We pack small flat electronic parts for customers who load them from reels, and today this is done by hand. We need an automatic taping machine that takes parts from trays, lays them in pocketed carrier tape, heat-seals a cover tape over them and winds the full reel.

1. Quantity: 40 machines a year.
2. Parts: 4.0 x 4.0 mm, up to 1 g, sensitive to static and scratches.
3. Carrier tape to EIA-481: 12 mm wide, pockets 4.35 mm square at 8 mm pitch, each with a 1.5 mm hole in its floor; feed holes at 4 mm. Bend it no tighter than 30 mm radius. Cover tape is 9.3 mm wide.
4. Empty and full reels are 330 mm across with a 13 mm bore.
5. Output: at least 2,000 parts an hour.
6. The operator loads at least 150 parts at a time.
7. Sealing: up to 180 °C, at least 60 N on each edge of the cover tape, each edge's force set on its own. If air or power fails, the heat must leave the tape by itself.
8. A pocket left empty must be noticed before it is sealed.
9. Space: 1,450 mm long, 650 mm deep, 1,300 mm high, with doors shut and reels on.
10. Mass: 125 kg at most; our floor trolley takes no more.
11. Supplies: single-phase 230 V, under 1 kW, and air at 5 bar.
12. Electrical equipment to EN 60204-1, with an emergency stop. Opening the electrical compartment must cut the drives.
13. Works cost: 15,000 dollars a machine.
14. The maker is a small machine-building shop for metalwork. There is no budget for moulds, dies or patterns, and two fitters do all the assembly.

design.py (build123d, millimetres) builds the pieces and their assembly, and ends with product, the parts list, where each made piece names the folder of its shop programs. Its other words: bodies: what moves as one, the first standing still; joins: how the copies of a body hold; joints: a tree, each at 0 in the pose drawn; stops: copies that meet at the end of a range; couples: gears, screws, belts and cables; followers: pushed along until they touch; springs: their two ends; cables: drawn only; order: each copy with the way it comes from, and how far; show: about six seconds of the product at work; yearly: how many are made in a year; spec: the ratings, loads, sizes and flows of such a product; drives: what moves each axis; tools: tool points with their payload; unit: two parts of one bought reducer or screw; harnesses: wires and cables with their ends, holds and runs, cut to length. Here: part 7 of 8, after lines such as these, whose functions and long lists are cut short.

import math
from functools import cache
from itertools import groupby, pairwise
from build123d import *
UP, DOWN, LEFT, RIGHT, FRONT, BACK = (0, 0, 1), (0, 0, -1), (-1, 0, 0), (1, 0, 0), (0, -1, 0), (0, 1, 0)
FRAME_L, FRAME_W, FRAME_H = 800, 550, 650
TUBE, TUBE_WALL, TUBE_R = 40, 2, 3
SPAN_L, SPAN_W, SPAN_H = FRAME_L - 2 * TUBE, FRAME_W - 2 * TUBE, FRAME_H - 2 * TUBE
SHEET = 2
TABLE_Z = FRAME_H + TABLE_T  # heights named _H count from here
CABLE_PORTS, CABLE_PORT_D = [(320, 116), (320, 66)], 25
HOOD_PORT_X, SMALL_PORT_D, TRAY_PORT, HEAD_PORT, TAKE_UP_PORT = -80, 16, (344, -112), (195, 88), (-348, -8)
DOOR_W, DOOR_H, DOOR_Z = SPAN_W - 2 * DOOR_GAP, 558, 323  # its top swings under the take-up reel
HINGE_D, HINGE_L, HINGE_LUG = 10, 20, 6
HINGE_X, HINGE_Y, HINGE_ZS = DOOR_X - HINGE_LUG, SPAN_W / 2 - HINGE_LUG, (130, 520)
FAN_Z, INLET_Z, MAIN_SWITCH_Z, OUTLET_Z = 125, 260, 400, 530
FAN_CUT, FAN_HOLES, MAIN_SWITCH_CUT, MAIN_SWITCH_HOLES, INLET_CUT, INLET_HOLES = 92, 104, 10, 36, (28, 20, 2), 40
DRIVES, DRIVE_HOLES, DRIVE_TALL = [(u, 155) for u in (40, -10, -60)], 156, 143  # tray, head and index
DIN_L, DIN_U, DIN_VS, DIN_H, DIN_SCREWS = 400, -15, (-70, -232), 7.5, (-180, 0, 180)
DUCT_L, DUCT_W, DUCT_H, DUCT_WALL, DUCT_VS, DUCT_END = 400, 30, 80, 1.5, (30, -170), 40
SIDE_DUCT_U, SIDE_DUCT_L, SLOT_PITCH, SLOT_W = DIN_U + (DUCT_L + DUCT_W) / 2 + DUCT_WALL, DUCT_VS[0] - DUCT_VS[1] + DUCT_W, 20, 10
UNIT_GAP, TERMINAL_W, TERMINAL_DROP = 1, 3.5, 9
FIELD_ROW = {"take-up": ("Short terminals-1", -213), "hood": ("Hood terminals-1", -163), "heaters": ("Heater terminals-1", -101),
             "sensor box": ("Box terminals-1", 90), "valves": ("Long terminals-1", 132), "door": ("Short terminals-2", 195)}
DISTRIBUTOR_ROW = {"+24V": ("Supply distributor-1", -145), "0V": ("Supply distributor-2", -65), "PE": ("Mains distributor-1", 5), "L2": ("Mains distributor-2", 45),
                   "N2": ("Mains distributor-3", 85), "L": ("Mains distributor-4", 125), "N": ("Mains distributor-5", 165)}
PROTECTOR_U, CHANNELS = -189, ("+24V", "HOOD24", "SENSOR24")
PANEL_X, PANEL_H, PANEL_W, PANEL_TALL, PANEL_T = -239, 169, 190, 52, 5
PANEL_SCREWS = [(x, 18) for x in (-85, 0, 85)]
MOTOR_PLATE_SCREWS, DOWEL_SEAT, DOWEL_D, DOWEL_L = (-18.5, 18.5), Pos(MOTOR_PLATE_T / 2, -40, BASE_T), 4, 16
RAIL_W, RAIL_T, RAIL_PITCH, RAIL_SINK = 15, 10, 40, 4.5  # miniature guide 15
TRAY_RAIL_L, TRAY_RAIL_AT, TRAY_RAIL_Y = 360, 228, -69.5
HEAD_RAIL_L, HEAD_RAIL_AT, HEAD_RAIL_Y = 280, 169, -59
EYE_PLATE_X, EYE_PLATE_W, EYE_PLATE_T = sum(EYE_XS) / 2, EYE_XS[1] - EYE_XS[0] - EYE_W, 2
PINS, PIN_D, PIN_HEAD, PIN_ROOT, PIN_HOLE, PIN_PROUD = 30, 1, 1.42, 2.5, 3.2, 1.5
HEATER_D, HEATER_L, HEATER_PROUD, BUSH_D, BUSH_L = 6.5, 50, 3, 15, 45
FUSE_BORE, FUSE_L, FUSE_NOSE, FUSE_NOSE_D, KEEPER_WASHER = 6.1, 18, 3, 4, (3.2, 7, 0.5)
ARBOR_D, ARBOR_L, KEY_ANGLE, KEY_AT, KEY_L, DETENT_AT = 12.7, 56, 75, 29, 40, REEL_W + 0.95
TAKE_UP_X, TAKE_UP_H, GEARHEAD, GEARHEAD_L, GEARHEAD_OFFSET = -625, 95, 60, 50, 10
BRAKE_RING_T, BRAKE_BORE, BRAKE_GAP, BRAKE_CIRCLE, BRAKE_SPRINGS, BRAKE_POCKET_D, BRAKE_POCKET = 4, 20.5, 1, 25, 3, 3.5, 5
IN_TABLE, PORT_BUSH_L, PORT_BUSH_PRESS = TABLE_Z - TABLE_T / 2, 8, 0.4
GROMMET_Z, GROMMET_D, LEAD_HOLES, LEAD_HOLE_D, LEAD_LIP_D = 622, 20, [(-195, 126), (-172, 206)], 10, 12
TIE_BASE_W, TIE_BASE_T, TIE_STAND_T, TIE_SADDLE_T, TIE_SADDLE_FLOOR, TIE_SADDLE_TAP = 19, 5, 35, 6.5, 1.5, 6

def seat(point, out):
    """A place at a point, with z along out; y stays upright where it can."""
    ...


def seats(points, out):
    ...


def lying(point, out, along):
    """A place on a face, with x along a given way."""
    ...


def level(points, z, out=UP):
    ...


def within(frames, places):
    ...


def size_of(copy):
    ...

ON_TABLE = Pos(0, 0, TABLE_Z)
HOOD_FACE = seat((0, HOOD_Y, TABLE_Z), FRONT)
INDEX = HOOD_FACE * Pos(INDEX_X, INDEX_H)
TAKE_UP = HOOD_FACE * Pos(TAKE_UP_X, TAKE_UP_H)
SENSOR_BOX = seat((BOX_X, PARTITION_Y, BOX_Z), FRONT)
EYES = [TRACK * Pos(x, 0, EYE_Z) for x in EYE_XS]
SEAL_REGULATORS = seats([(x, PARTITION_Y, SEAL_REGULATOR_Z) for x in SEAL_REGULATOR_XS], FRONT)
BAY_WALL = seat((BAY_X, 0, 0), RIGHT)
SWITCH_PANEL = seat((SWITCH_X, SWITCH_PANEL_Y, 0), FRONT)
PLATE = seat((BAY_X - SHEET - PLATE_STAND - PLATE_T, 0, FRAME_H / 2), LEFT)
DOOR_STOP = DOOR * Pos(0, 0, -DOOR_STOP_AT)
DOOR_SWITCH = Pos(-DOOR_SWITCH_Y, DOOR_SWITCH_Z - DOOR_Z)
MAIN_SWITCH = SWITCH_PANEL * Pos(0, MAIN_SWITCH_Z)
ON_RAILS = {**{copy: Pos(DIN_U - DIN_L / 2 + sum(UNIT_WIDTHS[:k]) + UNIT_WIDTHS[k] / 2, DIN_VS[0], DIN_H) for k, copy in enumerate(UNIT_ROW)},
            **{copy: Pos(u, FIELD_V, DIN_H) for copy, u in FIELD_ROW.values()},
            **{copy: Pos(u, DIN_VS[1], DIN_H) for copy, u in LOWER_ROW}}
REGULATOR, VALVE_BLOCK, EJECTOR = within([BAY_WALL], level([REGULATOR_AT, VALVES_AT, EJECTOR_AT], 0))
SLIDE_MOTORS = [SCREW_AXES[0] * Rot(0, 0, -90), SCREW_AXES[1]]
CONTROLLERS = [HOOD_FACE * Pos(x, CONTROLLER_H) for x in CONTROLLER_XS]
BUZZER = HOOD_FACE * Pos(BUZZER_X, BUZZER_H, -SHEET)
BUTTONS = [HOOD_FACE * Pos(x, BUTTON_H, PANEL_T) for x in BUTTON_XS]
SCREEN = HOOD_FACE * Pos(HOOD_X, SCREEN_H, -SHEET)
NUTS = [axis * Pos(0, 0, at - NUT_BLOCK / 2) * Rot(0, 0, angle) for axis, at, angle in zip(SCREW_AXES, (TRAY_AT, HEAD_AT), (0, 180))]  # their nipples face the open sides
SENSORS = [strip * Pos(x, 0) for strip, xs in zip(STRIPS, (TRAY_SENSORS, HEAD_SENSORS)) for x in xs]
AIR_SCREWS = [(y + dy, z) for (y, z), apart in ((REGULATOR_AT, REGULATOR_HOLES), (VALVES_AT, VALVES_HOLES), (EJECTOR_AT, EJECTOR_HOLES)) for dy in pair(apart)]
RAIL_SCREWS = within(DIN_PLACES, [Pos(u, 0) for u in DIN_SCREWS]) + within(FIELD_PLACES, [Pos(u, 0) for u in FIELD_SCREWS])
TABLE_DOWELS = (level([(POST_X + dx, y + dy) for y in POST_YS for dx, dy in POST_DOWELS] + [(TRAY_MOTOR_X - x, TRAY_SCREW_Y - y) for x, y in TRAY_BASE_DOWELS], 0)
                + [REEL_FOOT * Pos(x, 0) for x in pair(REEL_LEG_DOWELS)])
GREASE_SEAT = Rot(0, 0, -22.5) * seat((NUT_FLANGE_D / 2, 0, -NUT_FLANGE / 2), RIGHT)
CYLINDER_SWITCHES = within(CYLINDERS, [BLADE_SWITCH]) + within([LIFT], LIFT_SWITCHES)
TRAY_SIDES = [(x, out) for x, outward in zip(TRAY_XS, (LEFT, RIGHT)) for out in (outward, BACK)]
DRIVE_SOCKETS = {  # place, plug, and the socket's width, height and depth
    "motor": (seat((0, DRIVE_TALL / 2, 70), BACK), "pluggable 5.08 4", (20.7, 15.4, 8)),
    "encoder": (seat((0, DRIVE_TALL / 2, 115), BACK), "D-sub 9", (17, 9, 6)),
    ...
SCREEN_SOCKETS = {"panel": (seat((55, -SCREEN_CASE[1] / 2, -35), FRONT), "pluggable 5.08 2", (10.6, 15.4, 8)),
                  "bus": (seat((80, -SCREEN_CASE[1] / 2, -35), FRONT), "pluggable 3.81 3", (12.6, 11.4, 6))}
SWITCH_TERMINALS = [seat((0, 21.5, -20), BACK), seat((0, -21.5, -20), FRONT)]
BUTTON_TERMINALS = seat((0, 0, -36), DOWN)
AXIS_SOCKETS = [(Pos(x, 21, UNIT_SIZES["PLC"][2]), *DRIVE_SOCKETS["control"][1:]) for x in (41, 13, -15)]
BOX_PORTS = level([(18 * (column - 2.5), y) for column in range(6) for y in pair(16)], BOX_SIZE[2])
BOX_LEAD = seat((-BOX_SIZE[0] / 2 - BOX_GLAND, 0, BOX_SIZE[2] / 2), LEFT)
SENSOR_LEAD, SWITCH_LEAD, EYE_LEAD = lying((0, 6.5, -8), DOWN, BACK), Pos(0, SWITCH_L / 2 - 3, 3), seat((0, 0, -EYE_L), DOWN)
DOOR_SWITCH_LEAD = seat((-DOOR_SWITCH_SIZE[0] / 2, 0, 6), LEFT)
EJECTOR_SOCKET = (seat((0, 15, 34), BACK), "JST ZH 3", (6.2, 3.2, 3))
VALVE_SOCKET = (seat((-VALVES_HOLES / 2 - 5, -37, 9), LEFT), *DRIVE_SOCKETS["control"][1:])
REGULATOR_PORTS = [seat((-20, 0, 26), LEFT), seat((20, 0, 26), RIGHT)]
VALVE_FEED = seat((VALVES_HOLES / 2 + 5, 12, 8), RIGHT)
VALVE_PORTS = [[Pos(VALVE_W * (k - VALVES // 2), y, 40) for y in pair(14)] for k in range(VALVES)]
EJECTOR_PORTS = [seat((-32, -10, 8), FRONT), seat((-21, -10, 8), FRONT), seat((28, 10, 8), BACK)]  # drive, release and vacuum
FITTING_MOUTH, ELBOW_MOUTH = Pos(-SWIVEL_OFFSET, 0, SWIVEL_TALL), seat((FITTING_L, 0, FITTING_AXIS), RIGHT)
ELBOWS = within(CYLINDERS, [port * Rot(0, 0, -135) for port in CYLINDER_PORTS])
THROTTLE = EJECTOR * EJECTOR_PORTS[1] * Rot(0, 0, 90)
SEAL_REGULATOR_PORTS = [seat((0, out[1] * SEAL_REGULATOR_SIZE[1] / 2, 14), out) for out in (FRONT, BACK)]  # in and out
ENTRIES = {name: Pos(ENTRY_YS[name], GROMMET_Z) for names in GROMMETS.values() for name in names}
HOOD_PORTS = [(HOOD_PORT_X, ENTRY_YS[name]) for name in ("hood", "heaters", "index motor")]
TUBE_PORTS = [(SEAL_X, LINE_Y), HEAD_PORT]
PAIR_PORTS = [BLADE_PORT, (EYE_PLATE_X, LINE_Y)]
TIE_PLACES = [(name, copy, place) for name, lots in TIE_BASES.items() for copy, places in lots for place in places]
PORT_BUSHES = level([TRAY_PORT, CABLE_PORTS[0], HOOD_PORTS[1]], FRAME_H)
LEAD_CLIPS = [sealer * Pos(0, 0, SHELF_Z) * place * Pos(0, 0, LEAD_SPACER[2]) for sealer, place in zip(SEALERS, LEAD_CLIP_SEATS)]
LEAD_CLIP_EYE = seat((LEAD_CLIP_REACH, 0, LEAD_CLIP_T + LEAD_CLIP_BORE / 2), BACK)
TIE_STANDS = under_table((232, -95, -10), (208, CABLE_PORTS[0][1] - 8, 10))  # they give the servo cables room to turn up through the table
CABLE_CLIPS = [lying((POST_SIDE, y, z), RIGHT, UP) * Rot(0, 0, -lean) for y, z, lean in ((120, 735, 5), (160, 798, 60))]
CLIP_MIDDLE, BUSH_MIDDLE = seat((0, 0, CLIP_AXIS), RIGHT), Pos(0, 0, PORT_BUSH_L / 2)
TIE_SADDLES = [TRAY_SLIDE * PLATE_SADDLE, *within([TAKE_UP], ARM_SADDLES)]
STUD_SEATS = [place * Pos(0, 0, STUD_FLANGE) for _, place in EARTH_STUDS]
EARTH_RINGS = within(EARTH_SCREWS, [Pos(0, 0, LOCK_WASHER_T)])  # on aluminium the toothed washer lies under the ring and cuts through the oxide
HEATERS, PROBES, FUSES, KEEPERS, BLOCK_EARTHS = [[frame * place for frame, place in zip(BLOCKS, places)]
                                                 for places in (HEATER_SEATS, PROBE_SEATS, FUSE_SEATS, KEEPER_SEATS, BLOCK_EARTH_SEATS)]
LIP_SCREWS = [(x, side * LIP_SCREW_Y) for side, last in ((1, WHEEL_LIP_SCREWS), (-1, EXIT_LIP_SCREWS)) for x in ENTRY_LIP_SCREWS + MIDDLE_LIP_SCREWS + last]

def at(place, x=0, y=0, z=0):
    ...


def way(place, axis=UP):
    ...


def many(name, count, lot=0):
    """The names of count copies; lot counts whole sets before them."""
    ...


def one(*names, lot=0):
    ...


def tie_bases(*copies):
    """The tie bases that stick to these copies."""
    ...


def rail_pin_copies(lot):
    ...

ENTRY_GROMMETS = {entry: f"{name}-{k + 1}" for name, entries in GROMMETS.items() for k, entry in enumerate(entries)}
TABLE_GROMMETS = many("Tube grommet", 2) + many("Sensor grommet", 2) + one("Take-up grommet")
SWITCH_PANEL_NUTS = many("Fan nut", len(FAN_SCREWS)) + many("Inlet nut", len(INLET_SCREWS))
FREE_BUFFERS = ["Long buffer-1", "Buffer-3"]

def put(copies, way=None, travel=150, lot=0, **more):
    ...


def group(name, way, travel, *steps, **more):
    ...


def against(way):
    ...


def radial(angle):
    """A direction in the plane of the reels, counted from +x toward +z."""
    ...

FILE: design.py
def slide_steps(name, lot, carriage, buffer, out, free_end, side, rail_length, guides):
    """One screw slide on its base; out, free_end and side are its z, x and y."""
    motor_end = against(free_end)
    return [
        put(rail_pin_copies(lot), out), put(f"{name} rail", out), put(many(f"{name} rail screw", rail_length // RAIL_PITCH), out),
        *[put([guide], free_end, 200) for guide in many(f"{name} guide block", guides)],
        put(many("Support pad", 2, lot), out),
        *group(f"{name} screw", out, 150,
               put(one(f"{name} ball screw", f"{name} ball nut")), put(carriage, free_end), put(many("Nut flange screw", 4, lot), motor_end, 320),
               put("Grease nipple", way(NUTS[lot] * GREASE_SEAT), 30, lot), put("Buffer", motor_end, lot=lot), put(one("Fixed support", "Fixed bearings", lot=lot), motor_end),
               put("Bearing nut", motor_end, lot=lot), put("Coupling", motor_end, lot=lot), put([buffer], free_end),
               put(one("Free bearing inner", "Free bearing outer", lot=lot), free_end), put("Circlip", free_end, lot=lot), put("Free support", free_end, lot=lot)),
        put(many("Support washer", 4, lot), out), put(many("Support screw", 4, lot), out),
        put(one("Slide motor", "Slide motor shaft", lot=lot), motor_end), put(many("Slide motor screw", 4, lot), motor_end),
        *group(f"{name} sensor strip", side, 150, put(f"{name} sensor strip"), *[put([nut], free_end, 300) for nut in many("Sensor nut", 6, lot)]),
        put(many(f"{name} strip screw", 3), UP),
        put(many("Slot sensor", 3, lot), side), put(many("Sensor screw", 6, lot), side),
        put("Sensor flag", out, lot=lot), put(many("Flag screw", 2, lot), side),
    ]


def base_steps(name, lot, out):
    return group(f"{name} base", out, 150, put(f"{name} base"), put("Motor plate dowel", out, lot=lot), put(f"{name} motor plate", out),
                 put(many("Motor plate screw", len(MOTOR_PLATE_SCREWS), lot), against(out)))


def sealer_steps(name, lot, out, side):
    return [
        *group(f"{name} sealer", out, 300,
               put("Sealer base", lot=lot), put(many("Sealer column", 2, lot), UP),
               put(one("Seal cylinder", "Seal piston", lot=lot), DOWN), put(many("Cylinder screw", 2, lot) + one("Cylinder switch", lot=lot), DOWN),
               put(many("Air elbow", 2, lot), side), put("Link rod", UP, lot=lot), put("Blade spring", UP, lot=lot),
               *group(f"{name} blade", UP, 150,
                      put("Heater block", lot=lot), put(one("Heater", "Thermocouple", "Thermal fuse", lot=lot), LEFT),
                      put("Keeper washer", LEFT, lot=lot), put("Keeper screw", LEFT, lot=lot),
                      put(one("Heater set screw", "Block lock washer", lot=lot), out), put("Block earth screw", out, lot=lot),
                      put("Sealing blade", against(out), lot=lot), put(many("Blade screw", 2, lot), out),
                      put("Insulator", UP, lot=lot), put(many("Heater block washer", 2, lot), UP),
                      *[put(many("Disc spring", 4, lot)[k::2], UP) for k in (0, 1)], put(many("Heater block screw", 2, lot), UP),
                      put("Sealer slider", UP, lot=lot), put(many("Insulator screw", 3, lot) + many("Ball bush", 2, lot), UP)),
               put("Link nut", UP, lot=lot), put("Sealer top", UP, lot=lot), put(many("Column top screw", 2, lot), UP)),
        put(many("Sealer base screw", 2, lot), out, 300),
    ]


def arbor_steps(lot):
    return [put("Reel key", radial(KEY_ANGLE), 60, lot), put("Ball plunger", radial(KEY_ANGLE + 90), 60, lot)]


OUT_OF_BAY = [-200, 0, 0]

# Set screws, ball plungers and the screws of what moves go in with thread locker, and dowels with retaining compound.
FRAME_STEPS = [
    put(many("Leg", 4)), put(many("Long beam", 2), UP, 700), put(many("Short beam", 2), UP, 700),
    put("Bay floor", UP, 700), *group("bay wall", UP, 700, put("Bay wall"), put(many("Wall nut", len(AIR_SCREWS)), LEFT)), put("Partition", UP, 700),
    put("Bay back", UP, 700), *group("switch panel", UP, 700, put("Switch panel"), put(SWITCH_PANEL_NUTS, BACK)), put("Door stop", UP, 700),
    put(many("Long beam", 2, 1), UP), put(many("Short beam", 2, 1), UP),
    put(many("Leg plug", 4) + many("Beam boss", 4), UP), put(many("Leg plug", 4, 1) + many("Beam boss", 4, 1), DOWN),
    put(many("Plate boss", 4), path=[[-20, 0, 0], [0, 0, 700]]), put(many("Hinge pin", 2), LEFT),
    put(["Earth stud-1"], path=[[0, 50, 0], [0, 0, 400]]), put(["Earth stud-2", "Earth stud-3"], UP, 700), put(["Earth stud-4", "Earth stud-7"], path=[[0, -100, 0], [0, 0, 600]]),
]

BAY_STEPS = [
    put(list(ENTRY_GROMMETS.values()), RIGHT, 60), put(one("Filter regulator", "Valve block", "Ejector"), FRONT, 250),
    put(many("Regulator screw", 2) + many("Valve screw", 4) + ["Silencer-2"], RIGHT, 600),
    put("Release throttle", DOWN, 25), put(many("Seal regulator", 2), RIGHT, 600), put(many("Seal regulator screw", 4), FRONT, 350),
    put(one("Air cock", "Air cock handle"), FRONT), put(one("Air plug", "Silencer", "Sensor box"), FRONT, 350), put(many("Sensor box screw", 2), FRONT, 350),
    *group("mounting plate", None, 0,
           put("Mounting plate"), put(many("DIN rail", 2) + many("Terminal rail", 2) + many("Duct", 2) + many("Slide drive", 2) + one("Index drive"), LEFT),
           put("Side duct", LEFT), put(many("DIN rail screw", len(RAIL_SCREWS)) + many("Duct screw", 6) + many("Drive screw", 6) + tie_bases("Mounting plate-1"), LEFT, 200),
           put(list(ON_RAILS), LEFT, 200), put(many("Duct lid", 2), LEFT, 200), put("Side duct lid", LEFT, 200),
           path=[[-10, 0, 0], [0, 0, 700]]),
    put(many("Plate screw", 4), LEFT, 300),
    put("Main switch", path=[[0, 60, 0], [-200, 0, 0]]), put(one("Filter fan", "Mains inlet", "Main switch plate"), FRONT),
    put(many("Fan screw", 4) + many("Inlet screw", 2) + many("Main switch screw", 4) + one("Main switch knob"), FRONT),
    put(one("Door seal", "Door switch"), LEFT), put(many("Door switch screw", 2), LEFT),
]

TABLE_STEPS = [
    *group("table", UP, 150, put("Table"), put(many("Table dowel", len(TABLE_DOWELS)), UP), put(many("Post", 2) + many("Track post", 3) + one("Index bracket"), UP),
           put(many("Post screw", 4) + many("Track foot screw", 8) + tie_bases("Table-1") + many("Tie stand", 2) + one("Tray grommet", "Head grommet", "Heater grommet"), DOWN), put(TABLE_GROMMETS, UP)),
    put(many("Table screw", 8), UP),
]

TRAY_STEPS = [
    *base_steps("Tray", 0, UP), put(many("Tray base screw", 6), UP), put("Tie saddle", BACK), put("Tie saddle screw", BACK),
    *slide_steps("Tray", 0, "Tray saddle", FREE_BUFFERS[0], UP, LEFT, FRONT, TRAY_RAIL_L, 2),
    put(many("Saddle screw", 8) + many("Tray pillar", 2) + one("Cover stay"), UP), put(many("Stay screw", 2), BACK),
    put("Tray cover", UP), put(many("Tray cover screw", 3), UP), put(many("Tray cover screw", 7)[3:5], BACK), put(many("Tray cover screw", 7)[5:], LEFT),
    put("Tray deck", UP), put(many("Pillar screw", 2) + many("Deck screw", 2), UP),
    *group("tray nest", UP, 150, put("Tray nest"), *[put("Nest plunger", against(out), lot=lot) for lot, (_, out) in enumerate(TRAY_SIDES)]),
    put(many("Nest screw", 4) + many("Nest pin", 2), UP), put(many("Tray", 2), UP),
]

TRACK_STEPS = [
    *group("hood", UP, 500, put("Hood"), put(many("Panel nut", len(PANEL_SCREWS)), BACK, 300), put("Hood top", UP), put("Hood foot", DOWN), put(["Earth stud-6"], BACK)),
    put(many("Hood screw", 10), path=[[0, 0, 30], [0, 300, 0]]),
    put(one("Index motor", "Index motor shaft"), BACK, 300), put(many("Index motor screw", 2), BACK, 300),
    *group("pin wheel", FRONT, 300, put("Pin wheel"),
           *[put([pin], radial(90 + 360 * k / PINS), 20) for k, pin in enumerate(many("Sprocket pin", PINS))]),
    *group("entry rail", UP, 400, put("Back entry rail"),
           *group("tape sensors", DOWN, 150, put("Tape sensor plate"),
                  *[put(many(name, count, lot), out) for lot, out in enumerate((LEFT, RIGHT)) for name, count in (("Tape sensor", 1), ("Tape sensor screw", 2))]),
           put(many("Tape sensor plate screw", 2), DOWN)),
    put("Front entry rail", UP, 400), *group("edge shoe", UP, 400, put("Edge shoe"), put("Shoe spring", FRONT)),
    put(many("Lap dowel", 2), UP, 400), put(one("Back seal rail", "Front seal rail"), UP, 400),
    put(many("Track screw", 6) + many("Lap screw", 4), UP, 400),
    put(many("Entry lip", 2) + one("Exit lip", "Wheel lip"), UP, 400), put(many("Middle lip", 2) + one("Wheel cover"), UP, 400),
    put(many("Lip screw", len(LIP_SCREWS)) + many("Wheel cover screw", 2), UP, 400),
    # A length of tape in the groove draws the pin wheel into line along its shaft; only then is it locked from below and closed in
    put("Wheel set screw", path=[[0, 0, -30], [0, -40, 0]]), put("Wheel guard", FRONT, 300), put(many("Wheel guard screw", 2), FRONT, 300),
    put(one("Micrometer sleeve", "Micrometer thimble", lot=1), FRONT, 300), put("Gauge set screw", UP, 400),
    *sealer_steps("back", 0, BACK, RIGHT), *sealer_steps("front", 1, FRONT, LEFT),
    *group("press rod", UP, 400, put("Press block"), put("Press rod", FRONT)), put(many("Press block screw", 2), UP, 400),
    put("Guide bracket", UP, 400), put(many("Guide bracket screw", 2), BACK, 300), put("Guide bar", FRONT, 300),
    put("Guide cheek", FRONT, 300), put("Guide cheek", FRONT, 300, 1), put("Push rod", FRONT, 300), put("Micrometer block", FRONT, 300),
    put(one("Micrometer sleeve", "Micrometer thimble"), FRONT, 300), put(many("Guide set screw", 3) + many("Cheek set screw", 2), RIGHT, 550),
    put("Guide spring", BACK, 300), put("Spring plug", BACK, 300),
    *group("roller", FRONT, 300, put("Roller plate"), put("Roller spindle", FRONT), put("Roller spindle screw", BACK),
           put(one("Roller bearing inner", "Roller bearing outer"), FRONT), put("Cover tape roller", FRONT),
           put("Drag felt", FRONT), put("Drag washer", FRONT), put("Drag spring", FRONT), put("Spring plate", FRONT), put("Drag screw", FRONT),
           put(one("Roller bearing inner", "Roller bearing outer", lot=1), FRONT), put("Roller clip", FRONT), put("Seat facing", in_place="wound")),
    put(many("Roller plate screw", 2), BACK, 300),
]

HEAD_STEPS = [
    *base_steps("Head", 1, LEFT), put(many("Head base screw", 8), RIGHT, 300),
    *slide_steps("Head", 1, "Head carriage", FREE_BUFFERS[1], LEFT, FRONT, UP, HEAD_RAIL_L, 1),
    put(many("Carriage screw", 4), LEFT), put(one("Air slide", "Air slide table"), LEFT), put(many("Air slide screw", 4), LEFT), put(many("Air fitting", 2), BACK, 100),
    put(many("Cylinder switch", 2, 1), path=[[0, 0, 50], [-100, 0, 0]]), put("Upper anchor", LEFT),
    *group("arm seat", LEFT, 150, put("Arm seat"), put("Lower anchor", RIGHT)), put(many("Arm seat screw", 2), LEFT), put("Lift spring", BACK, 30),
    *group("nozzle arm", UP, 400, put("Nozzle arm"), put("Nozzle bush", DOWN), put("Nozzle bush", UP, lot=1), put("Nozzle pin", FRONT),
           put("Nozzle spring", DOWN), put("Nozzle stem", DOWN), put("Nozzle clip", LEFT), put("Nozzle tip", DOWN)),
    put(many("Nozzle arm screw", 2), UP, 400), put("Head cover", UP, 300), put(many("Head cover screw", 2), UP, 300), put(many("Head cover screw", 2, 1), FRONT, 200),
]

REEL_STEPS = [
    put("Reel arm", UP, 500), put("Reel leg screw", path=[[0, 0, -90], OUT_OF_BAY]), put(many("Reel arm screw", 3), BACK, 300),
    put(one("Gearmotor", "Gearmotor shaft"), BACK, 300), put(many("Gearmotor screw", 4), BACK, 300),
    put("Take-up arbor", FRONT), put("Arbor set screw", RIGHT, 60), *arbor_steps(0),
    *group("take-up reel", FRONT, 300, put("Reel hub"), put("Reel disc", BACK), put(many("Reel screw", 3), BACK), put("Reel disc", FRONT, lot=1), put(many("Reel screw", 3, 1), FRONT)),
    put("Payoff housing", FRONT, 350), put(many("Payoff screw", 2), FRONT, 350), put(one("Payoff bearing inner", "Payoff bearing outer"), FRONT, 350),
    put("Payoff spacer", FRONT, 350), put(one("Payoff bearing inner", "Payoff bearing outer", lot=1), FRONT, 350), put("Payoff spindle", FRONT, 350),
    put("Brake felt", BACK, 300), put("Brake ring", BACK, 300),
    *group("brake collar", BACK, 300, put("Brake collar"), put(one("Brake pin") + many("Brake spring", BRAKE_SPRINGS), FRONT)),
    put("Collar set screw", RIGHT, 450), *arbor_steps(1), put("Supply reel", FRONT, 300),
    put("Idler spindle", FRONT, 350), put("Idler screw", BACK, 300), put("Tape idler", path=[[0, -60, 0], [0, 0, -30], [0, -240, 0]]), put("Idler clip", LEFT, 30),
]

CONTROL_STEPS = [
    put(one("Button panel") + many("Temperature controller", 2), FRONT, 400), put(many("Panel screw", 3), FRONT, 300),
    put(one("Emergency stop", "Emergency stop cap"), FRONT, 350), put(one("Start button", "Start button cap"), FRONT, 350),
    put(one("Emergency stop contacts", "Start button contacts", "Buzzer") + many("Controller clamp", 2), BACK, 300),
    put(one("Touch panel", "Touch glass"), BACK, 300), put(many("Touch panel screw", 4) + many("Buzzer screw", 2), FRONT, 300),
]

WIRING_STEPS = [
    put(many("Lead grommet", 2), FRONT, 20), put(["Tie saddle-2", "Tie saddle-3"], DOWN, 30), put(["Tie saddle screw-2", "Tie saddle screw-3"], DOWN, 30),
    *[put(many(piece, 2), path=[[-20, 0, 0], [0, -200, 0]]) for piece in ("Lead clip spacer", "Lead clip", "Lead clip screw")],
    put(tie_bases("Post-1") + many("Cable clip", 2), RIGHT, 250), put(tie_bases("Bay wall-1"), path=[[70, 0, 0], [0, -300, 0]]),
    put(tie_bases("Partition-1"), FRONT, 30),
    put(tie_bases("Head carriage-1"), LEFT, 30), put(tie_bases("Switch panel-1"), path=[[0, 70, 0], [0, 0, -30], OUT_OF_BAY]),
    put(tie_bases("Hood-1", "Hood top-1", "Touch panel-1"), BACK, 300),
    *[put([f"{name}-{number}"], path=[lift, OUT_OF_BAY]) for number, lift in ((1, [0, 50, 0]), (2, [0, 0, 40]), (3, [0, 0, 40]), (4, [0, -100, 0]), (7, [0, -100, 0]))
      for name in ("Earth lock washer", "Earth nut")],
    *[put([copy], path=[[0, 0, -90], OUT_OF_BAY]) for copy in ("Earth lock washer-8", "Table earth screw-1")],
    put(["Earth lock washer-9"], LEFT, 300), put("Plate earth screw", LEFT, 300), put("Inlet boot", path=[[0, 40, 0], OUT_OF_BAY]),
    *[put([copy], path=[[-20, 0, 0], [0, 200, 0]]) for copy in ("Earth lock washer-6", "Earth nut-6")],
]

DOOR_STEPS = [
    *group("door", None, 0, put("Door"), put(many("Hinge socket", 2), LEFT), put(one("Lock barrel", "Lock plug"), LEFT),
           put(["Lock nut-1", "Earth stud-5"], RIGHT), put(["Earth lock washer-5"], RIGHT), put(["Earth nut-5"], RIGHT),
           turn={"at": [HINGE_X, HINGE_Y, 0], "axis": list(DOWN), "angle": 180}, path=[[0, 0, HINGE_L], [-100, 0, 0]]),
    put("Lock cam", path=[[20, 0, 0], [0, 60, 0], [60, 0, 0], [0, 0, OUTLET_Z - DOOR_Z], [0, -200, 0]]),
    put("Outlet filter", FRONT), put(many("Fan screw", 4, 1), FRONT),
]


# ---------------------------------------------------------------- Wiring and air lines

def end(copy, by, place, **more):
    """Its wires leave along z, and its pins run along x."""
    return {"on": copy, "by": by, "at": at(place), "out": way(place), "row": way(place, RIGHT), **more}


def plug(copy, frame, socket, **more):
    place, by, _ = socket
    return end(copy, by, frame * place, fitted_in_place=True, keyed="label", **more)


def eye(copy, thread, place):
    return {"on": copy, "by": f"ring M{thread}", "at": at(place), "out": way(place, RIGHT), "row": way(place)}


def stud(number):
    return eye(f"Earth stud-{number}", 4, STUD_SEATS[number - 1])


def pole(copy, side, number):
    """A terminal's mouth on the mounting plate; side is BACK for the upper row and FRONT for the lower."""
    width, height, _, _, shoulder, poles = size_of(copy)
    return ON_RAILS[copy] * seat(((number - 0.5) * width / poles - width / 2, side[1] * height / 2, shoulder - TERMINAL_DROP), side)


def ferrules(copy, side, numbers):
    pins = {str(number): at(PLATE * pole(copy, side, number)) for number in numbers}
    return end(copy, "ferrule", PLATE * pole(copy, side, (numbers[0] + numbers[-1]) / 2), pins=pins)


def grip(copy, place):
    return {"by": copy, "at": at(place), "along": way(place)}


def in_table(grommet, port):
    return {"table": grip(grommet, Pos(*port, IN_TABLE))}


def ties(name, *bundles):
    """A harness's cable ties t1, t2 and so on, round bundles of these diameters."""
    bases = [(k + 1, place) for k, (owner, _, place) in enumerate(TIE_PLACES) if owner == name]
    return {f"t{k + 1}": {"tie": f"Tie base-{number}", "at": at(place, z=TIE_BASE_T + d / 2), "along": way(place, RIGHT)}
            for k, ((number, place), d) in enumerate(zip(bases, bundles))}


def stand(number, d):
    return {"tie": f"Tie stand-{number}", "at": at(TIE_STANDS[number - 1], z=TIE_STAND_T + d / 2), "along": way(TIE_STANDS[number - 1], RIGHT)}


def saddle(number, d):
    return {"tie": f"Tie saddle-{number}", "at": at(TIE_SADDLES[number - 1], z=TIE_SADDLE_T + d / 2), "along": way(TIE_SADDLES[number - 1], RIGHT)}


def entry(name):
    """Where a harness is held in the bay: a tie above its terminal strip, and its grommet in the wall."""
    holds = {"t0": ties(f"{name} strip", STRIP_BUNDLES[name])["t1"]} if name in FIELD_ROW else {}
    return holds | ({"wall": grip(ENTRY_GROMMETS[name], BAY_WALL * ENTRIES[name] * Pos(0, 0, -SHEET / 2))} if name in ENTRIES else {})


def wire_for(net):
    """Sizes and colours of EN 60204-1."""
    if net in MAINS:
        return "0.75 mm2 " + {"P": "green-yellow", "N": "light blue"}.get(net[0], "black")
    return "0.5 mm2 dark blue" if net in ("DC24", "0V", "SAFE24", *CHANNELS) else "0.25 mm2 dark blue"


BOX_NETS = "TRAY3 TRAY2 RAISED1 RAISED2 LIFTED LOWERED HEAD1 HEAD2 TRAY1 HEAD3 PART POCKET".split()  # by socket

# What the terminal strips carry: each cable's far end, its kind, its cores and their amps
FIELD_CABLES = {
    "take-up": {"motor": ("4x0.75 grey cable", "MAIN AUX COMMON PE", 0.15)},
    "hood": {"panel": ("2x0.5 grey cable", "HOOD24 0V", 0.4), "bus": ("2x0.25 screened grey cable", "BUS_A BUS_B", 0.05), "buzzer": ("2x0.25 grey cable", "BUZZER 0V", 0.03),
             "stop": ("4x0.25 grey cable", "DOOR1 STOP1 DOOR2 STOP2", 0.03), "start": ("2x0.25 grey cable", "HOOD24 START", 0.01),
             **{f"controller{n}": ("6x0.25 grey cable", f"HOOD24 0V HEAT{n}+ HEAT{n}- HOOD24 HOT{n}", 0.15) for n in (1, 2)}},
    "sensor box": {"box": ("14x0.14 grey cable", " ".join(["SENSOR24", "0V", *BOX_NETS]), 0.36)},
    "valves": {"valves": ("6x0.25 grey cable", "VACUUM RELEASE LIFT BLADE2 BLADE1 0V", 0.2), "switch": ("3x0.14 grey cable", "+24V 0V HELD", 0.04)},
    "door": {"switch": ("4x0.25 grey cable", "+24V 0V DOOR1 DOOR2", 0.1)},
}
STRIP_NETS = {name: " ".join(nets for _, nets, _ in cables.values()).split() for name, cables in FIELD_CABLES.items()}
STRIP_NETS["heaters"] = "HEATER1 FUSED1 FUSED1 N2 PE HEATER2 FUSED2 FUSED2 N2 PE PE".split()  # on every strip, jumpers join the poles of one net
HEATER_POLES = len(STRIP_NETS["heaters"])

STRIP_BUNDLES = {"take-up": 6.4, "hood": 15.6, "heaters": 7, "sensor box": 6.1, "valves": 9.1, "door": 4.8}
CORE_COLOURS = ("brown", "blue", "black", "white", "grey", "pink", "red", "violet", "green", "yellow", "orange", "grey-pink", "red-blue", "white-green")

# What the units' terminals carry, the upper row and then the lower; "-" is spare or wired from outside the plate
UNIT_NETS = {
    "Breaker-1": ("- -", "L N"),
    "Heater relay-1": ("HEAT1+ HEAT1-", "L2 HEATER1"),
    "Heater relay-2": ("HEAT2+ HEAT2-", "L2 HEATER2"),
    "Torque controller-1": ("MAIN AUX COMMON", "WIND 0V - - L2 N2"),
    "Circuit protector-1": (" ".join(["DC24", "0V", *CHANNELS]), "-"),
    "Power supply-1": ("DC24 0V", "- PE N L"),
    "Safety relay-1": ("STOP1 STOP2 STO1 STO2 STO3 READY COIL RESET", "+24V 0V +24V VALVE24"),
    "PLC extension-1": ("SAFE24 VACUUM RELEASE LIFT BLADE2 BLADE1", "+24V 0V WIND BUZZER"),
    "PLC-1": ("BUS_A BUS_B START HOT1 HOT2 READY HELD TRAY1 TRAY2 TRAY3 HEAD1 HEAD2 HEAD3 RAISED1 RAISED2 LIFTED LOWERED PART POCKET", "+24V 0V +24V 0V"),
    "Contactor-1": ("RESET SAFE24 COIL L2 N2", "START VALVE24 0V L N"),  # START loops through its mirror contact's terminal in a twin ferrule
}
DRIVE_COPIES = many("Slide drive", 2) + one("Index drive")
DRIVE_NETS = {"mains": "L2 N2 PE", "safety": "STO{0} 0V", "control": "+24V 0V STEP{0} DIR{0} ON{0} ALARM{0}",
              "motor": "U{0} V{0} W{0} PE", "encoder": "5V_{0} GND_{0} DATA{0}+ DATA{0}- CLOCK{0}+ CLOCK{0}-"}
MAINS = "L N L2 N2 PE HEATER1 HEATER2 MAIN AUX COMMON".split()
MAINS_AMPS = {"Breaker": 4, "Contactor": 3.5, "Slide drive": 1.5, "Index drive": 0.9, "Heater terminals": 0.9, "Power supply": 0.6, "Heater relay": 0.45}
CONTROL_AMPS = {"Power supply": 2.7, "Circuit protector": 1.5, "Hood terminals": 0.8, "PLC": 0.5, "Box terminals": 0.4, "Contactor": 0.25}
WIRE_BEND, FAN_OUT, FERRULE_L, PLUG_L = 7, 28, 5, 10
FROM_STRIP, SLOT_LEAD = ("strip", 100, "t0"), ("3x0.14 grey cable", 3.5)
WIRED = "Tie base-1"  # most harnesses go in after the last tie bases, before the earth nuts and the door


def dressed(start, corners, stop, **more):
    """A run on the mounting plate that is bent by hand round its corners."""
    return {"via": [start, 0, *[at(PLATE, *corner) for corner in corners], stop], "dressed": True, **more}


def plate_ends(mains):
    """The ends on the mounting plate, each with the place where its wires come free and its nets by pin."""
    rows = [(copy, side, nets.split()) for copy, both in UNIT_NETS.items() for side, nets in zip((BACK, FRONT), both)]
    rows += [(FIELD_ROW[name][0], FRONT, ["-" if net in nets[:k] or "FUSED" in net else net for k, net in enumerate(nets)]) for name, nets in STRIP_NETS.items()]
    socket = "mains" if mains else "safety"
    fed = [net for _, _, nets in rows for net in nets] + len(DRIVES) * DRIVE_NETS[socket].split()
    for copy, side, nets in [(copy, BACK, fed.count(net) * [net]) for net, (copy, _) in DISTRIBUTOR_ROW.items()] + rows:
        used = [k + 1 for k, net in enumerate(nets) if net != "-" and (net in MAINS) == mains]
        width, *_, poles = size_of(copy)
        for _, lot in groupby(used, lambda number: (number - used[0]) * width / poles // FAN_OUT):
            numbers = list(lot)
            yield ferrules(copy, side, numbers), pole(copy, side, (numbers[0] + numbers[-1]) / 2) * Pos(0, 0, FERRULE_L), {number: nets[number - 1] for number in numbers}
    for n, (copy, place) in enumerate(zip(DRIVE_COPIES, level(DRIVES, 0)), 1):
        nets = dict(enumerate(DRIVE_NETS[socket].format(n).split(), 1))
        yield plug(copy, PLATE * place, DRIVE_SOCKETS[socket]), place * DRIVE_SOCKETS[socket][0] * Pos(0, 0, PLUG_L), nets


def slot_of(place):
    """The middle of the duct behind the slot that is nearest to a terminal."""
    u, v, _ = place.position
    slots = [(DIN_U + du, duct) for duct in DUCT_VS for du in range(SLOT_PITCH - DUCT_L // 2, DUCT_L // 2, SLOT_PITCH)]
    return min(slots, key=lambda slot: math.dist(slot, (u, v)))


def plate_harness(name, mains, depth, amps):
    """Single wires through the ducts, at one depth; each net goes from its distributor, or from its first terminal to its second."""
    found = {f"x{k + 1}": wire_end for k, wire_end in enumerate(plate_ends(mains))}
    slots = [slot_of(place) for _, place, _ in found.values()]
    trunk = sorted(set(slots), key=lambda slot: slot[0] if slot[1] == DUCT_VS[0] else 2 * SIDE_DUCT_U - slot[0])
    forks = {slot: f"d{k + 1}" for k, slot in enumerate(trunk) if slot in trunk[1:-1] or slots.count(slot) > 1}
    runs, pins = [], {}
    for a, b in pairwise(forks):
        turn = [(SIDE_DUCT_U, v, depth) for v in DUCT_VS if a[1] != b[1]]
        runs.append(dressed(forks[a], turn, forks[b], **{"in": "Side duct-1" if turn else f"Duct-{DUCT_VS.index(a[1]) + 1}"}))
    for (key, (wire_end, place, nets)), slot in zip(found.items(), slots):
        u, v, w = place.position
        ahead, nearest = math.copysign(1, slot[1] - v), min(forks, key=lambda other: math.dist(other, slot))
        corners = [(u, v + ahead * WIRE_BEND, w), (slot[0], slot[1] - ahead * (DUCT_W / 2 + WIRE_BEND), depth), (*slot, depth)]
        runs.append(dressed(key, corners[:2] if nearest == slot else corners, forks[nearest]))
        for number, net in nets.items():
            pins.setdefault(net, []).append((f"{key}.{number}", amps.get(wire_end["on"].rpartition("-")[0], 0.1)))
    wires = [[net, a, b, wire_for(net), *[draw] * (net != "PE")] for net, ends in pins.items() for (a, _), (b, draw) in zip(ends, ends[len(ends) // 2:])]
    return {"name": name, "after": "PLC-1", "ends": {key: wire_end for key, (wire_end, _, _) in found.items()},
            "holds": {key: {"at": at(PLATE, *slot, depth), "along": way(PLATE, RIGHT)} for slot, key in forks.items()}, "runs": runs, "wires": wires}


def covered(cover, *via):
    return {"via": list(via), "cover": cover}


def fork(point, along, name="fork"):
    return {name: {"at": list(point), "along": list(along)}}


def cores(nets, amps, first=1):
    return [[net, str(first + k), str(k + 1), *(["green-yellow"] if net == "PE" else [CORE_COLOURS[k], amps])] for k, net in enumerate(nets.split())]


def field_harness(name, ends, holds, *runs, after=WIRED):
    """Sheathed cables from one terminal strip."""
    cables, first = [], 1
    for far, (kind, nets, amps) in FIELD_CABLES[name].items():
        cables.append({"kind": kind, "from": "strip", "to": far, "cores": cores(nets, amps, first)})
        first += len(nets.split())
    strip = {**ferrules(FIELD_ROW[name][0], BACK, range(1, first)), "fitted_in_place": True}  # crimped once the cables are threaded
    return {"name": name.capitalize(), "after": after, "ends": {"strip": strip, **ends},
            "holds": {**entry(name), **holds}, "runs": list(runs), "cables": cables}


def motor_harness(name, lot, motor, outlets, holds, trunk, branch, after=WIRED):
    """A servo motor's own two cables; their plugs go on in the bay."""
    ends = {key: plug(DRIVE_COPIES[lot], PLATE * Pos(*DRIVES[lot]), DRIVE_SOCKETS[key]) for key in ("motor", "encoder")}
    ends |= {key: end(motor, "lead", place) for key, place in zip(("winding", "feedback"), outlets)}
    return {"name": name.capitalize(), "after": after, "ends": ends, "holds": {**fork(at(BAY_WALL * ENTRIES[name], z=-20), RIGHT), **entry(name), **holds},
            "runs": [["motor", 105, "fork", 19, "wall", *trunk], ["fork", 140, "encoder"], branch],
            "cables": [{"kind": "4x0.75 screened grey cable", "from": "motor", "to": "winding", "cores": cores(DRIVE_NETS["motor"].format(lot + 1), 1.5)},
                       {"kind": "6x0.14 screened grey cable", "from": "encoder", "to": "feedback", "cores": cores(DRIVE_NETS["encoder"].format(lot + 1), 0.2)}]}


def pulse_harness(name, lot, length):
    """A screened cable from the PLC to one servo drive, clear of the ducts."""
    ends = {"plc": plug("PLC-1", PLATE * ON_RAILS["PLC-1"], AXIS_SOCKETS[lot], exit=list(UP)),
            "drive": plug(DRIVE_COPIES[lot], PLATE * Pos(*DRIVES[lot]), DRIVE_SOCKETS["control"])}
    return {"name": name, "after": WIRED, "ends": ends, "runs": [["plc", length, "drive"]],
            "cables": [{"kind": "6x0.14 screened grey cable", "from": "plc", "to": "drive", "cores": cores(DRIVE_NETS["control"].format(lot + 1), 0.05)}]}


def lead_harness(name, ends, runs, *wires, after=WIRED, **more):
    return {"name": name, "after": after, "ends": ends, "runs": runs, "wires": list(wires), **more}


def bond(name, first, second, *run, after=WIRED):
    """An earth wire between two ends."""
    return lead_harness(name, {"a": first, "b": second}, [["a", *run, "b"]], ["PE", "a.1", "b.1", "1.5 mm2 green-yellow flex"], after=after)


def tubes(name, ends, holds, runs, pairs, size="4x2.5", d=4):
    cables = [{"kind": f"PU hose {size}", "d": d, "from": a, "to": b} for a, b in pairs]
    return {"name": name, "after": WIRED, "ends": {key: end(copy, "fitting", place) for key, (copy, place) in ends.items()}, "holds": holds, "runs": runs, "cables": cables}


def valve(number, outlet):
    return "Valve block-1", VALVE_BLOCK * VALVE_PORTS[number - 1][outlet - 1]


def seal_regulator(lot, port):
    return f"Seal regulator-{lot + 1}", SEAL_REGULATORS[lot] * SEAL_REGULATOR_PORTS[port]


def leads(name, frames, lead, lot=0):
    return [end(copy, "lead", frame * lead) for copy, frame in zip(many(name, len(frames), lot), frames)]


def with_sensors(harness, sensors, nets, kind="3x0.14 grey robot cable", d=2.7):
    """Adds the sensors' own leads to a harness, each with an M8 plug in its socket of the sensor box."""
    ends, cables = dict(harness.get("ends", {})), list(harness.get("cables", []))
    for n, (sensor, net) in enumerate(zip(sensors, nets.split()), 1):
        ends |= {f"sensor{n}": sensor, f"box{n}": plug("Sensor box-1", SENSOR_BOX, (BOX_PORTS[BOX_NETS.index(net)], "M8 4", None))}
        cables.append({"kind": kind, "d": d, "from": f"box{n}", "to": f"sensor{n}",
                       "cores": [["SENSOR24", "1", "1", "brown", 0.03], ["0V", "3", "2", "blue", 0.03], [net, "4", "3", "black", 0.01]]})
    return {"after": WIRED, **harness, "ends": ends, "cables": cables}


def tray_sensor(n, *run):
    """Each of these leads drops through its own hole in the table."""
    return with_sensors({"name": f"Tray sensor {n}", "holds": ties(f"tray sensor {n}", *2 * [SLOT_LEAD[1]]), "runs": [["sensor1", *run, "box1"]]},
                        [end(f"Slot sensor-{n}", "lead", SENSORS[n - 1] * SENSOR_LEAD)], f"TRAY{n}", *SLOT_LEAD)


def controller_terminals(n, x):
    return end(f"Temperature controller-{n}", "ferrule", CONTROLLERS[n - 1] * lying((x, 0, -84), DOWN, BACK), pitch=6.2)


def block_ends(n):
    return {f"heater{n}": end(f"Heater-{n}", "lead", HEATERS[n - 1] * Pos(0, 0, HEATER_PROUD), pitch=2),
            f"fuse{n}": end(f"Thermal fuse-{n}", "lead", FUSES[n - 1] * Pos(0, 0, FUSE_NOSE), pitch=1.6),
            f"probe{n}": end(f"Thermocouple-{n}", "lead", PROBES[n - 1] * Pos(0, 0, 6), pitch=1.2),
            f"earth{n}": eye(f"Block earth screw-{n}", 3, BLOCK_EARTHS[n - 1]),
            f"input{n}": controller_terminals(n, -16)}


def block_wires(n):
    live, fused, onward, neutral, earth = [f"strip.{5 * n - k}" for k in (4, 3, 2, 1, 0)]
    return [[f"HEATER{n}", live, f"fuse{n}.1", "0.5 mm2 black PTFE flex", 0.45], [f"FUSED{n}", f"fuse{n}.2", fused, "0.5 mm2 black PTFE flex", 0.45],
            [f"FUSED{n}", onward, f"heater{n}.1", "0.5 mm2 black PTFE flex", 0.45], ["N2", f"heater{n}.2", neutral, "0.5 mm2 light blue PTFE flex", 0.45],
            ["PE", earth, f"earth{n}.1", "0.75 mm2 green-yellow PTFE flex"],
            [f"K{n}+", f"probe{n}.1", f"input{n}.1", "AWG24 green PTFE flex 600 V", 0.001],  # type K wire, insulated for the mains beside it, EN 60204-1
            [f"K{n}-", f"probe{n}.2", f"input{n}.2", "AWG24 white PTFE flex 600 V", 0.001]]


TRAY_LEADS, HEAD_LEADS = [Pos(-10, -40, -53), seat((-10, -44, -89.5), FRONT)], seats([(-15, -37, -60.5), (-15, -37, -89.5)], LEFT)
INDEX_LEADS = seats([(11, -26, -48), (11, -25, -93.5)], RIGHT)
INLET = SWITCH_PANEL * Pos(0, INLET_Z)
SWITCH_ENDS = [end("Main switch-1", "ferrule", MAIN_SWITCH * Pos(0, 0, -SHEET) * place, pitch=14) for place in SWITCH_TERMINALS]

# In a run, the numbers are the free lengths from one end or hold to the next
HARNESSES = [
    plate_harness("Plate mains", True, 13, MAINS_AMPS),
    plate_harness("Plate controls", False, 40, CONTROL_AMPS),
    pulse_harness("Tray pulses", 0, 150),
    pulse_harness("Head pulses", 1, 135),
    pulse_harness("Index pulses", 2, 128),
    lead_harness("Inlet", {"inlet": end("Mains inlet-1", "spade 4.8", INLET * seat((0, -2, -26), DOWN), pitch=14), "switch": SWITCH_ENDS[1]},
                 [covered("sleeve", "inlet", 140, "switch")],
                 ["L0", "inlet.1", "switch.1", "1.5 mm2 black", 4], ["N0", "inlet.2", "switch.2", "1.5 mm2 light blue", 4]),
    lead_harness("Main switch", {"switch": SWITCH_ENDS[0], "breaker": ferrules("Breaker-1", BACK, [1, 2])},
                 [covered("sleeve", "switch", 100, "t1", 150, "breaker")],
                 ["L1", "switch.2", "breaker.1", "1.5 mm2 black", 4], ["N1", "switch.1", "breaker.2", "1.5 mm2 light blue", 4], holds=ties("main switch", 6.6)),
    lead_harness("Fan", {"fan": end("Filter fan-1", "lead", SWITCH_PANEL * seat((FAN_CUT / 2 - 0.5, FAN_Z - 38, -40), RIGHT)),
                         "live": ferrules(DISTRIBUTOR_ROW["L"][0], FRONT, [8]), "neutral": ferrules(DISTRIBUTOR_ROW["N"][0], FRONT, [1])},
                 [["fan", 110, "live"], ["fan", 95, "neutral"]],
                 ["L", "live.8", "fan.1", wire_for("L"), 0.05], ["N", "neutral.1", "fan.2", wire_for("N"), 0.05]),
    bond("Inlet earth", end("Mains inlet-1", "spade 4.8", INLET * seat((0, 2, -26), DOWN)), stud(1), 100),
    bond("Terminal earth", stud(2), ferrules(DISTRIBUTOR_ROW["PE"][0], FRONT, [6]), 80),
    bond("Plate earth", stud(7), eye("Plate earth screw-1", 4, EARTH_RINGS[1]), 95),
    lead_harness("Control earth", {"a": ferrules(DISTRIBUTOR_ROW["0V"][0], FRONT, [16]), "b": ferrules(DISTRIBUTOR_ROW["PE"][0], FRONT, [1])},
                 [["a", 52, "b"]], ["0V>PE", "a.16", "b.1", "1.5 mm2 green-yellow flex"]),
    bond("Door earth", stud(3), stud(5), 280, after="Lock cam-1"),
    bond("Table earth", stud(4), eye("Table earth screw-1", 4, EARTH_RINGS[0]), 148, [-275, SPAN_W / 2 - 15, FRAME_H - TUBE - 12]),  # led clear of the beam

    motor_harness("tray motor", 0, "Slide motor-1", within(SLIDE_MOTORS[:1], TRAY_LEADS),
                  {**ties("tray motor", 12, 12), "stand": stand(1, 12), "table": grip("Tray grommet-1", PORT_BUSHES[0] * BUSH_MIDDLE), "saddle": saddle(1, 12)},
                  [100, "t1", 143, "t2", 143, "stand", 145, "table", 92, "saddle", 63, "winding"], ["saddle", 128, "feedback"], after="Stay screw-1"),
    motor_harness("head motor", 1, "Slide motor-2", within(SLIDE_MOTORS[1:], HEAD_LEADS),
                  {**ties("head motor", 12, 12), "stand": stand(2, 12), **{f"clip{k + 1}": grip(f"Cable clip-{k + 1}", clip * CLIP_MIDDLE) for k, clip in enumerate(CABLE_CLIPS)},
                   "table": grip("Head grommet-1", PORT_BUSHES[1] * BUSH_MIDDLE), **fork((296, 205, 817), (-0.33, 0.9, 0.28), "breakout")},
                  [100, "t1", 135, "t2", 141, "stand", 145, "table", 84, "clip1", 78, "clip2", 50, "breakout", 100, "winding"], ["breakout", 120, "feedback"]),
    motor_harness("index motor", 2, "Index motor-1", within([INDEX], INDEX_LEADS), fork(at(ON_TABLE * Pos(*HOOD_PORTS[2]), -10, 0, 37), (-0.6, 0, 0.8), "port"),
                  [122, [*HOOD_PORTS[2], TABLE_Z], "port", 114, "winding"], ["port", 128, "feedback"]),
    field_harness("take-up", {"motor": end("Gearmotor-1", "lead", TAKE_UP * seat((0, -29.5, -GEARHEAD_L - 12), FRONT))},
                  {**ties("take-up", 6.4, 6.4), **in_table("Take-up grommet-1", TAKE_UP_PORT), "s1": saddle(2, 6.4), "s2": saddle(3, 6.4)},
                  [*FROM_STRIP, 150, "t1", 145, "t2", 113, "table", 122, "s1", 115, "s2", 135, "motor"]),
    field_harness("sensor box", {"box": end("Sensor box-1", "lead", SENSOR_BOX * BOX_LEAD)}, ties("sensor box", 6.1, 6.1),
                  [*FROM_STRIP, 100, "wall", 72, "t1", 150, "t2", 57, "box"]),
    tray_sensor(1, 85, "t1", 93, "t2", 145),
    tray_sensor(2, 95, "t1", 145),
    tray_sensor(3, 115, "t1", 145),
    with_sensors({"name": "Head sensors", "holds": {**fork((138, -50, 605), (0, 0.2, 1)), **ties("head sensors", 7.3, 7.3, 7.3, 7.3, 7)},
                  "runs": [["box1", 63, "fork", 75, "t1", 132, "t2", 148, [*CABLE_PORTS[1], FRAME_H], "t3", 148, "t4", 110, "t5", 124, "sensor3"],
                           ["fork", 48, "box2"], ["fork", 51, "box3"], ["t4", 120, "sensor1"], ["t5", 92, "sensor2"]]},
                 leads("Slot sensor", SENSORS[3:], SENSOR_LEAD, 1), "HEAD1 HEAD2 HEAD3", *SLOT_LEAD),
    with_sensors({"name": "Blade switches", "holds": {**fork((80, -48, 590), (-0.6, 0, 0.8)), **ties("blade switches", 5.4),
                                                      **in_table("Sensor grommet-1", PAIR_PORTS[0])},
                  "runs": [["box1", 53, "fork", 85, "t1", 130, "table", 105, "sensor1"], ["fork", 41, "box2"], ["table", 110, "sensor2"]]},
                 leads("Cylinder switch", CYLINDER_SWITCHES[:2], SWITCH_LEAD), "RAISED1 RAISED2"),
    with_sensors({"name": "Tape sensors", "holds": {**fork((EYE_PLATE_X, -42, 605), (0, 0.4, 0.9)), **in_table("Sensor grommet-2", PAIR_PORTS[1]),
                                                    **fork((*PAIR_PORTS[1], IN_TABLE + 16), UP, "breakout")},
                  "runs": [["box1", 60, "fork", 58, "table", 16, "breakout", 65, "sensor1"], ["fork", 43, "box2"], ["breakout", 65, "sensor2"]]},
                 leads("Tape sensor", EYES, EYE_LEAD), "PART POCKET"),
    field_harness("valves", {"valves": plug("Valve block-1", VALVE_BLOCK, VALVE_SOCKET), "switch": plug("Ejector-1", EJECTOR, EJECTOR_SOCKET)}, ties("valves", 5.6),
                  [*FROM_STRIP, 100, "wall", 140, "t1", 125, "valves"], ["wall", 65, "switch"]),
    field_harness("door", {"switch": end("Door switch-1", "lead", DOOR_STOP * DOOR_SWITCH * DOOR_SWITCH_LEAD)}, ties("door", 4.8),
                  [*FROM_STRIP, 145, "t1", 145, "switch"]),
    field_harness("hood", {**{key: plug("Touch panel-1", SCREEN, socket) for key, socket in SCREEN_SOCKETS.items()},
                           **{key: end(f"{name} contacts-1", "ferrule", button * Pos(0, 0, -PANEL_T - SHEET) * BUTTON_TERMINALS, pitch=5)
                              for key, name, button in zip(("stop", "start"), ("Emergency stop", "Start button"), BUTTONS)},
                           **{f"controller{n}": controller_terminals(n, 16) for n in (1, 2)}, "buzzer": end("Buzzer-1", "lead", BUZZER * seat((0, -15, -19), DOWN))},
                  ties("hood", 15.6, 11.2, 11.2, 11.2, 5.6, 11.3, 4.2, 9, 9),
                  covered("ties", *FROM_STRIP, 105, "wall", 150, [*HOOD_PORTS[0], FRAME_H - 5], [*HOOD_PORTS[0], TABLE_Z], "t1"),
                  ["t1", 150, "t2", 150, "t3", 150, "t4", 100, "t5", 118, "controller1"], ["t4", 128, "controller2"], ["t3", 134, "t7", 55, "buzzer"],
                  ["t1", 148, "t6", 145, "panel"], ["t6", 140, "bus"], ["t6", 144, "t8", 60, "t9", 135, "stop"], ["t9", 100, "start"]),
    {"name": "Heaters", "after": WIRED,
     "ends": {"strip": ferrules(FIELD_ROW["heaters"][0], BACK, range(1, HEATER_POLES + 1)), "hood": stud(6), **block_ends(1), **block_ends(2)},
     "holds": {**entry("heaters"), **ties("heaters", 7, 6, 3.4, 3.4, 3.4, 2), "table": grip("Heater grommet-1", PORT_BUSHES[2] * BUSH_MIDDLE),
               **{f"clip{k + 1}": grip(f"Lead clip-{k + 1}", clip * LEAD_CLIP_EYE) for k, clip in enumerate(LEAD_CLIPS)},
               **{f"front{k + 1}": grip(f"Lead grommet-{k + 1}", HOOD_FACE * Pos(*hole, -SHEET / 2)) for k, hole in enumerate(LEAD_HOLES)}},
     "runs": [covered("grey sleeve", *FROM_STRIP, 100, "wall", 75, "table", 75, "t1", 122, "t2", 190, "front1"), covered("grey sleeve", "t2", 175, "front2"),
              ["t1", 85, "hood"], covered("green sleeve", "t2", 128, "t3", 134, "t4", 140, "t5"), ["t5", 120, "t6", 85, "input1"], ["t5", 115, "input2"],
              covered("white sleeve", "front1", 135, [-195, -9, 820], [-172, -9, 850], "clip1"), covered("white sleeve", "front2", 105, [-165, -28, 868], "clip2"),
              *[covered("white sleeve", f"clip{n}", length, f"{name}{n}") for n in (1, 2) for name, length in (("heater", 50), ("fuse", 30))],
              *[[f"clip{n}", length, f"{name}{n}"] for n in (1, 2) for name, length in (("probe", 39), ("earth", 35))]],
     "wires": block_wires(1) + block_wires(2) + [["PE", f"strip.{HEATER_POLES}", "hood.1", "1.5 mm2 green-yellow"]]},

    tubes("Air supply", {"regulator": ("Filter regulator-1", REGULATOR * REGULATOR_PORTS[1]), "valves": ("Valve block-1", VALVE_BLOCK * VALVE_FEED)}, {},
          [["regulator", 265, "valves"]], [("regulator", "valves")], "6x4", 6),
    tubes("Ejector air", {"valve": valve(1, 2), "ejector": ("Ejector-1", EJECTOR * EJECTOR_PORTS[0])}, {}, [["valve", 120, "ejector"]], [("valve", "ejector")]),
    tubes("Release air", {"valve": valve(2, 2), "throttle": ("Release throttle-1", THROTTLE * ELBOW_MOUTH)}, {}, [["valve", 125, "throttle"]], [("valve", "throttle")]),
    *[tubes(f"{name} seal air", {"valve": valve(5 - k, 1), "regulator": seal_regulator(k, 0)}, {}, [["valve", length, "regulator"]], [("valve", "regulator")])
      for k, (name, length) in enumerate((("Back", 145), ("Front", 170)))],
    tubes("Blade air", {"feed1": seal_regulator(0, 1), "feed2": valve(5, 2), "feed3": seal_regulator(1, 1), "feed4": valve(4, 2),
                        **{f"elbow{k + 1}": (f"Air elbow-{k + 1}", elbow * ELBOW_MOUTH) for k, elbow in enumerate(ELBOWS)}},
          {**fork((-90, -50, 490), (-0.5, 0.7, 0.5)), **ties("blade air", 8), **in_table("Tube grommet-1", TUBE_PORTS[0])},
          [["feed2", 72, "fork", 85, "t1", 112, "table"], ["fork", 85, "feed4"], ["feed1", 115, "table"], ["feed3", 130, "table"],
           ["table", 95, "elbow1"], ["table", 80, "elbow2"], ["table", 95, "elbow3"], ["table", 80, "elbow4"]],
          [(f"feed{n}", f"elbow{n}") for n in (1, 2, 3, 4)]),
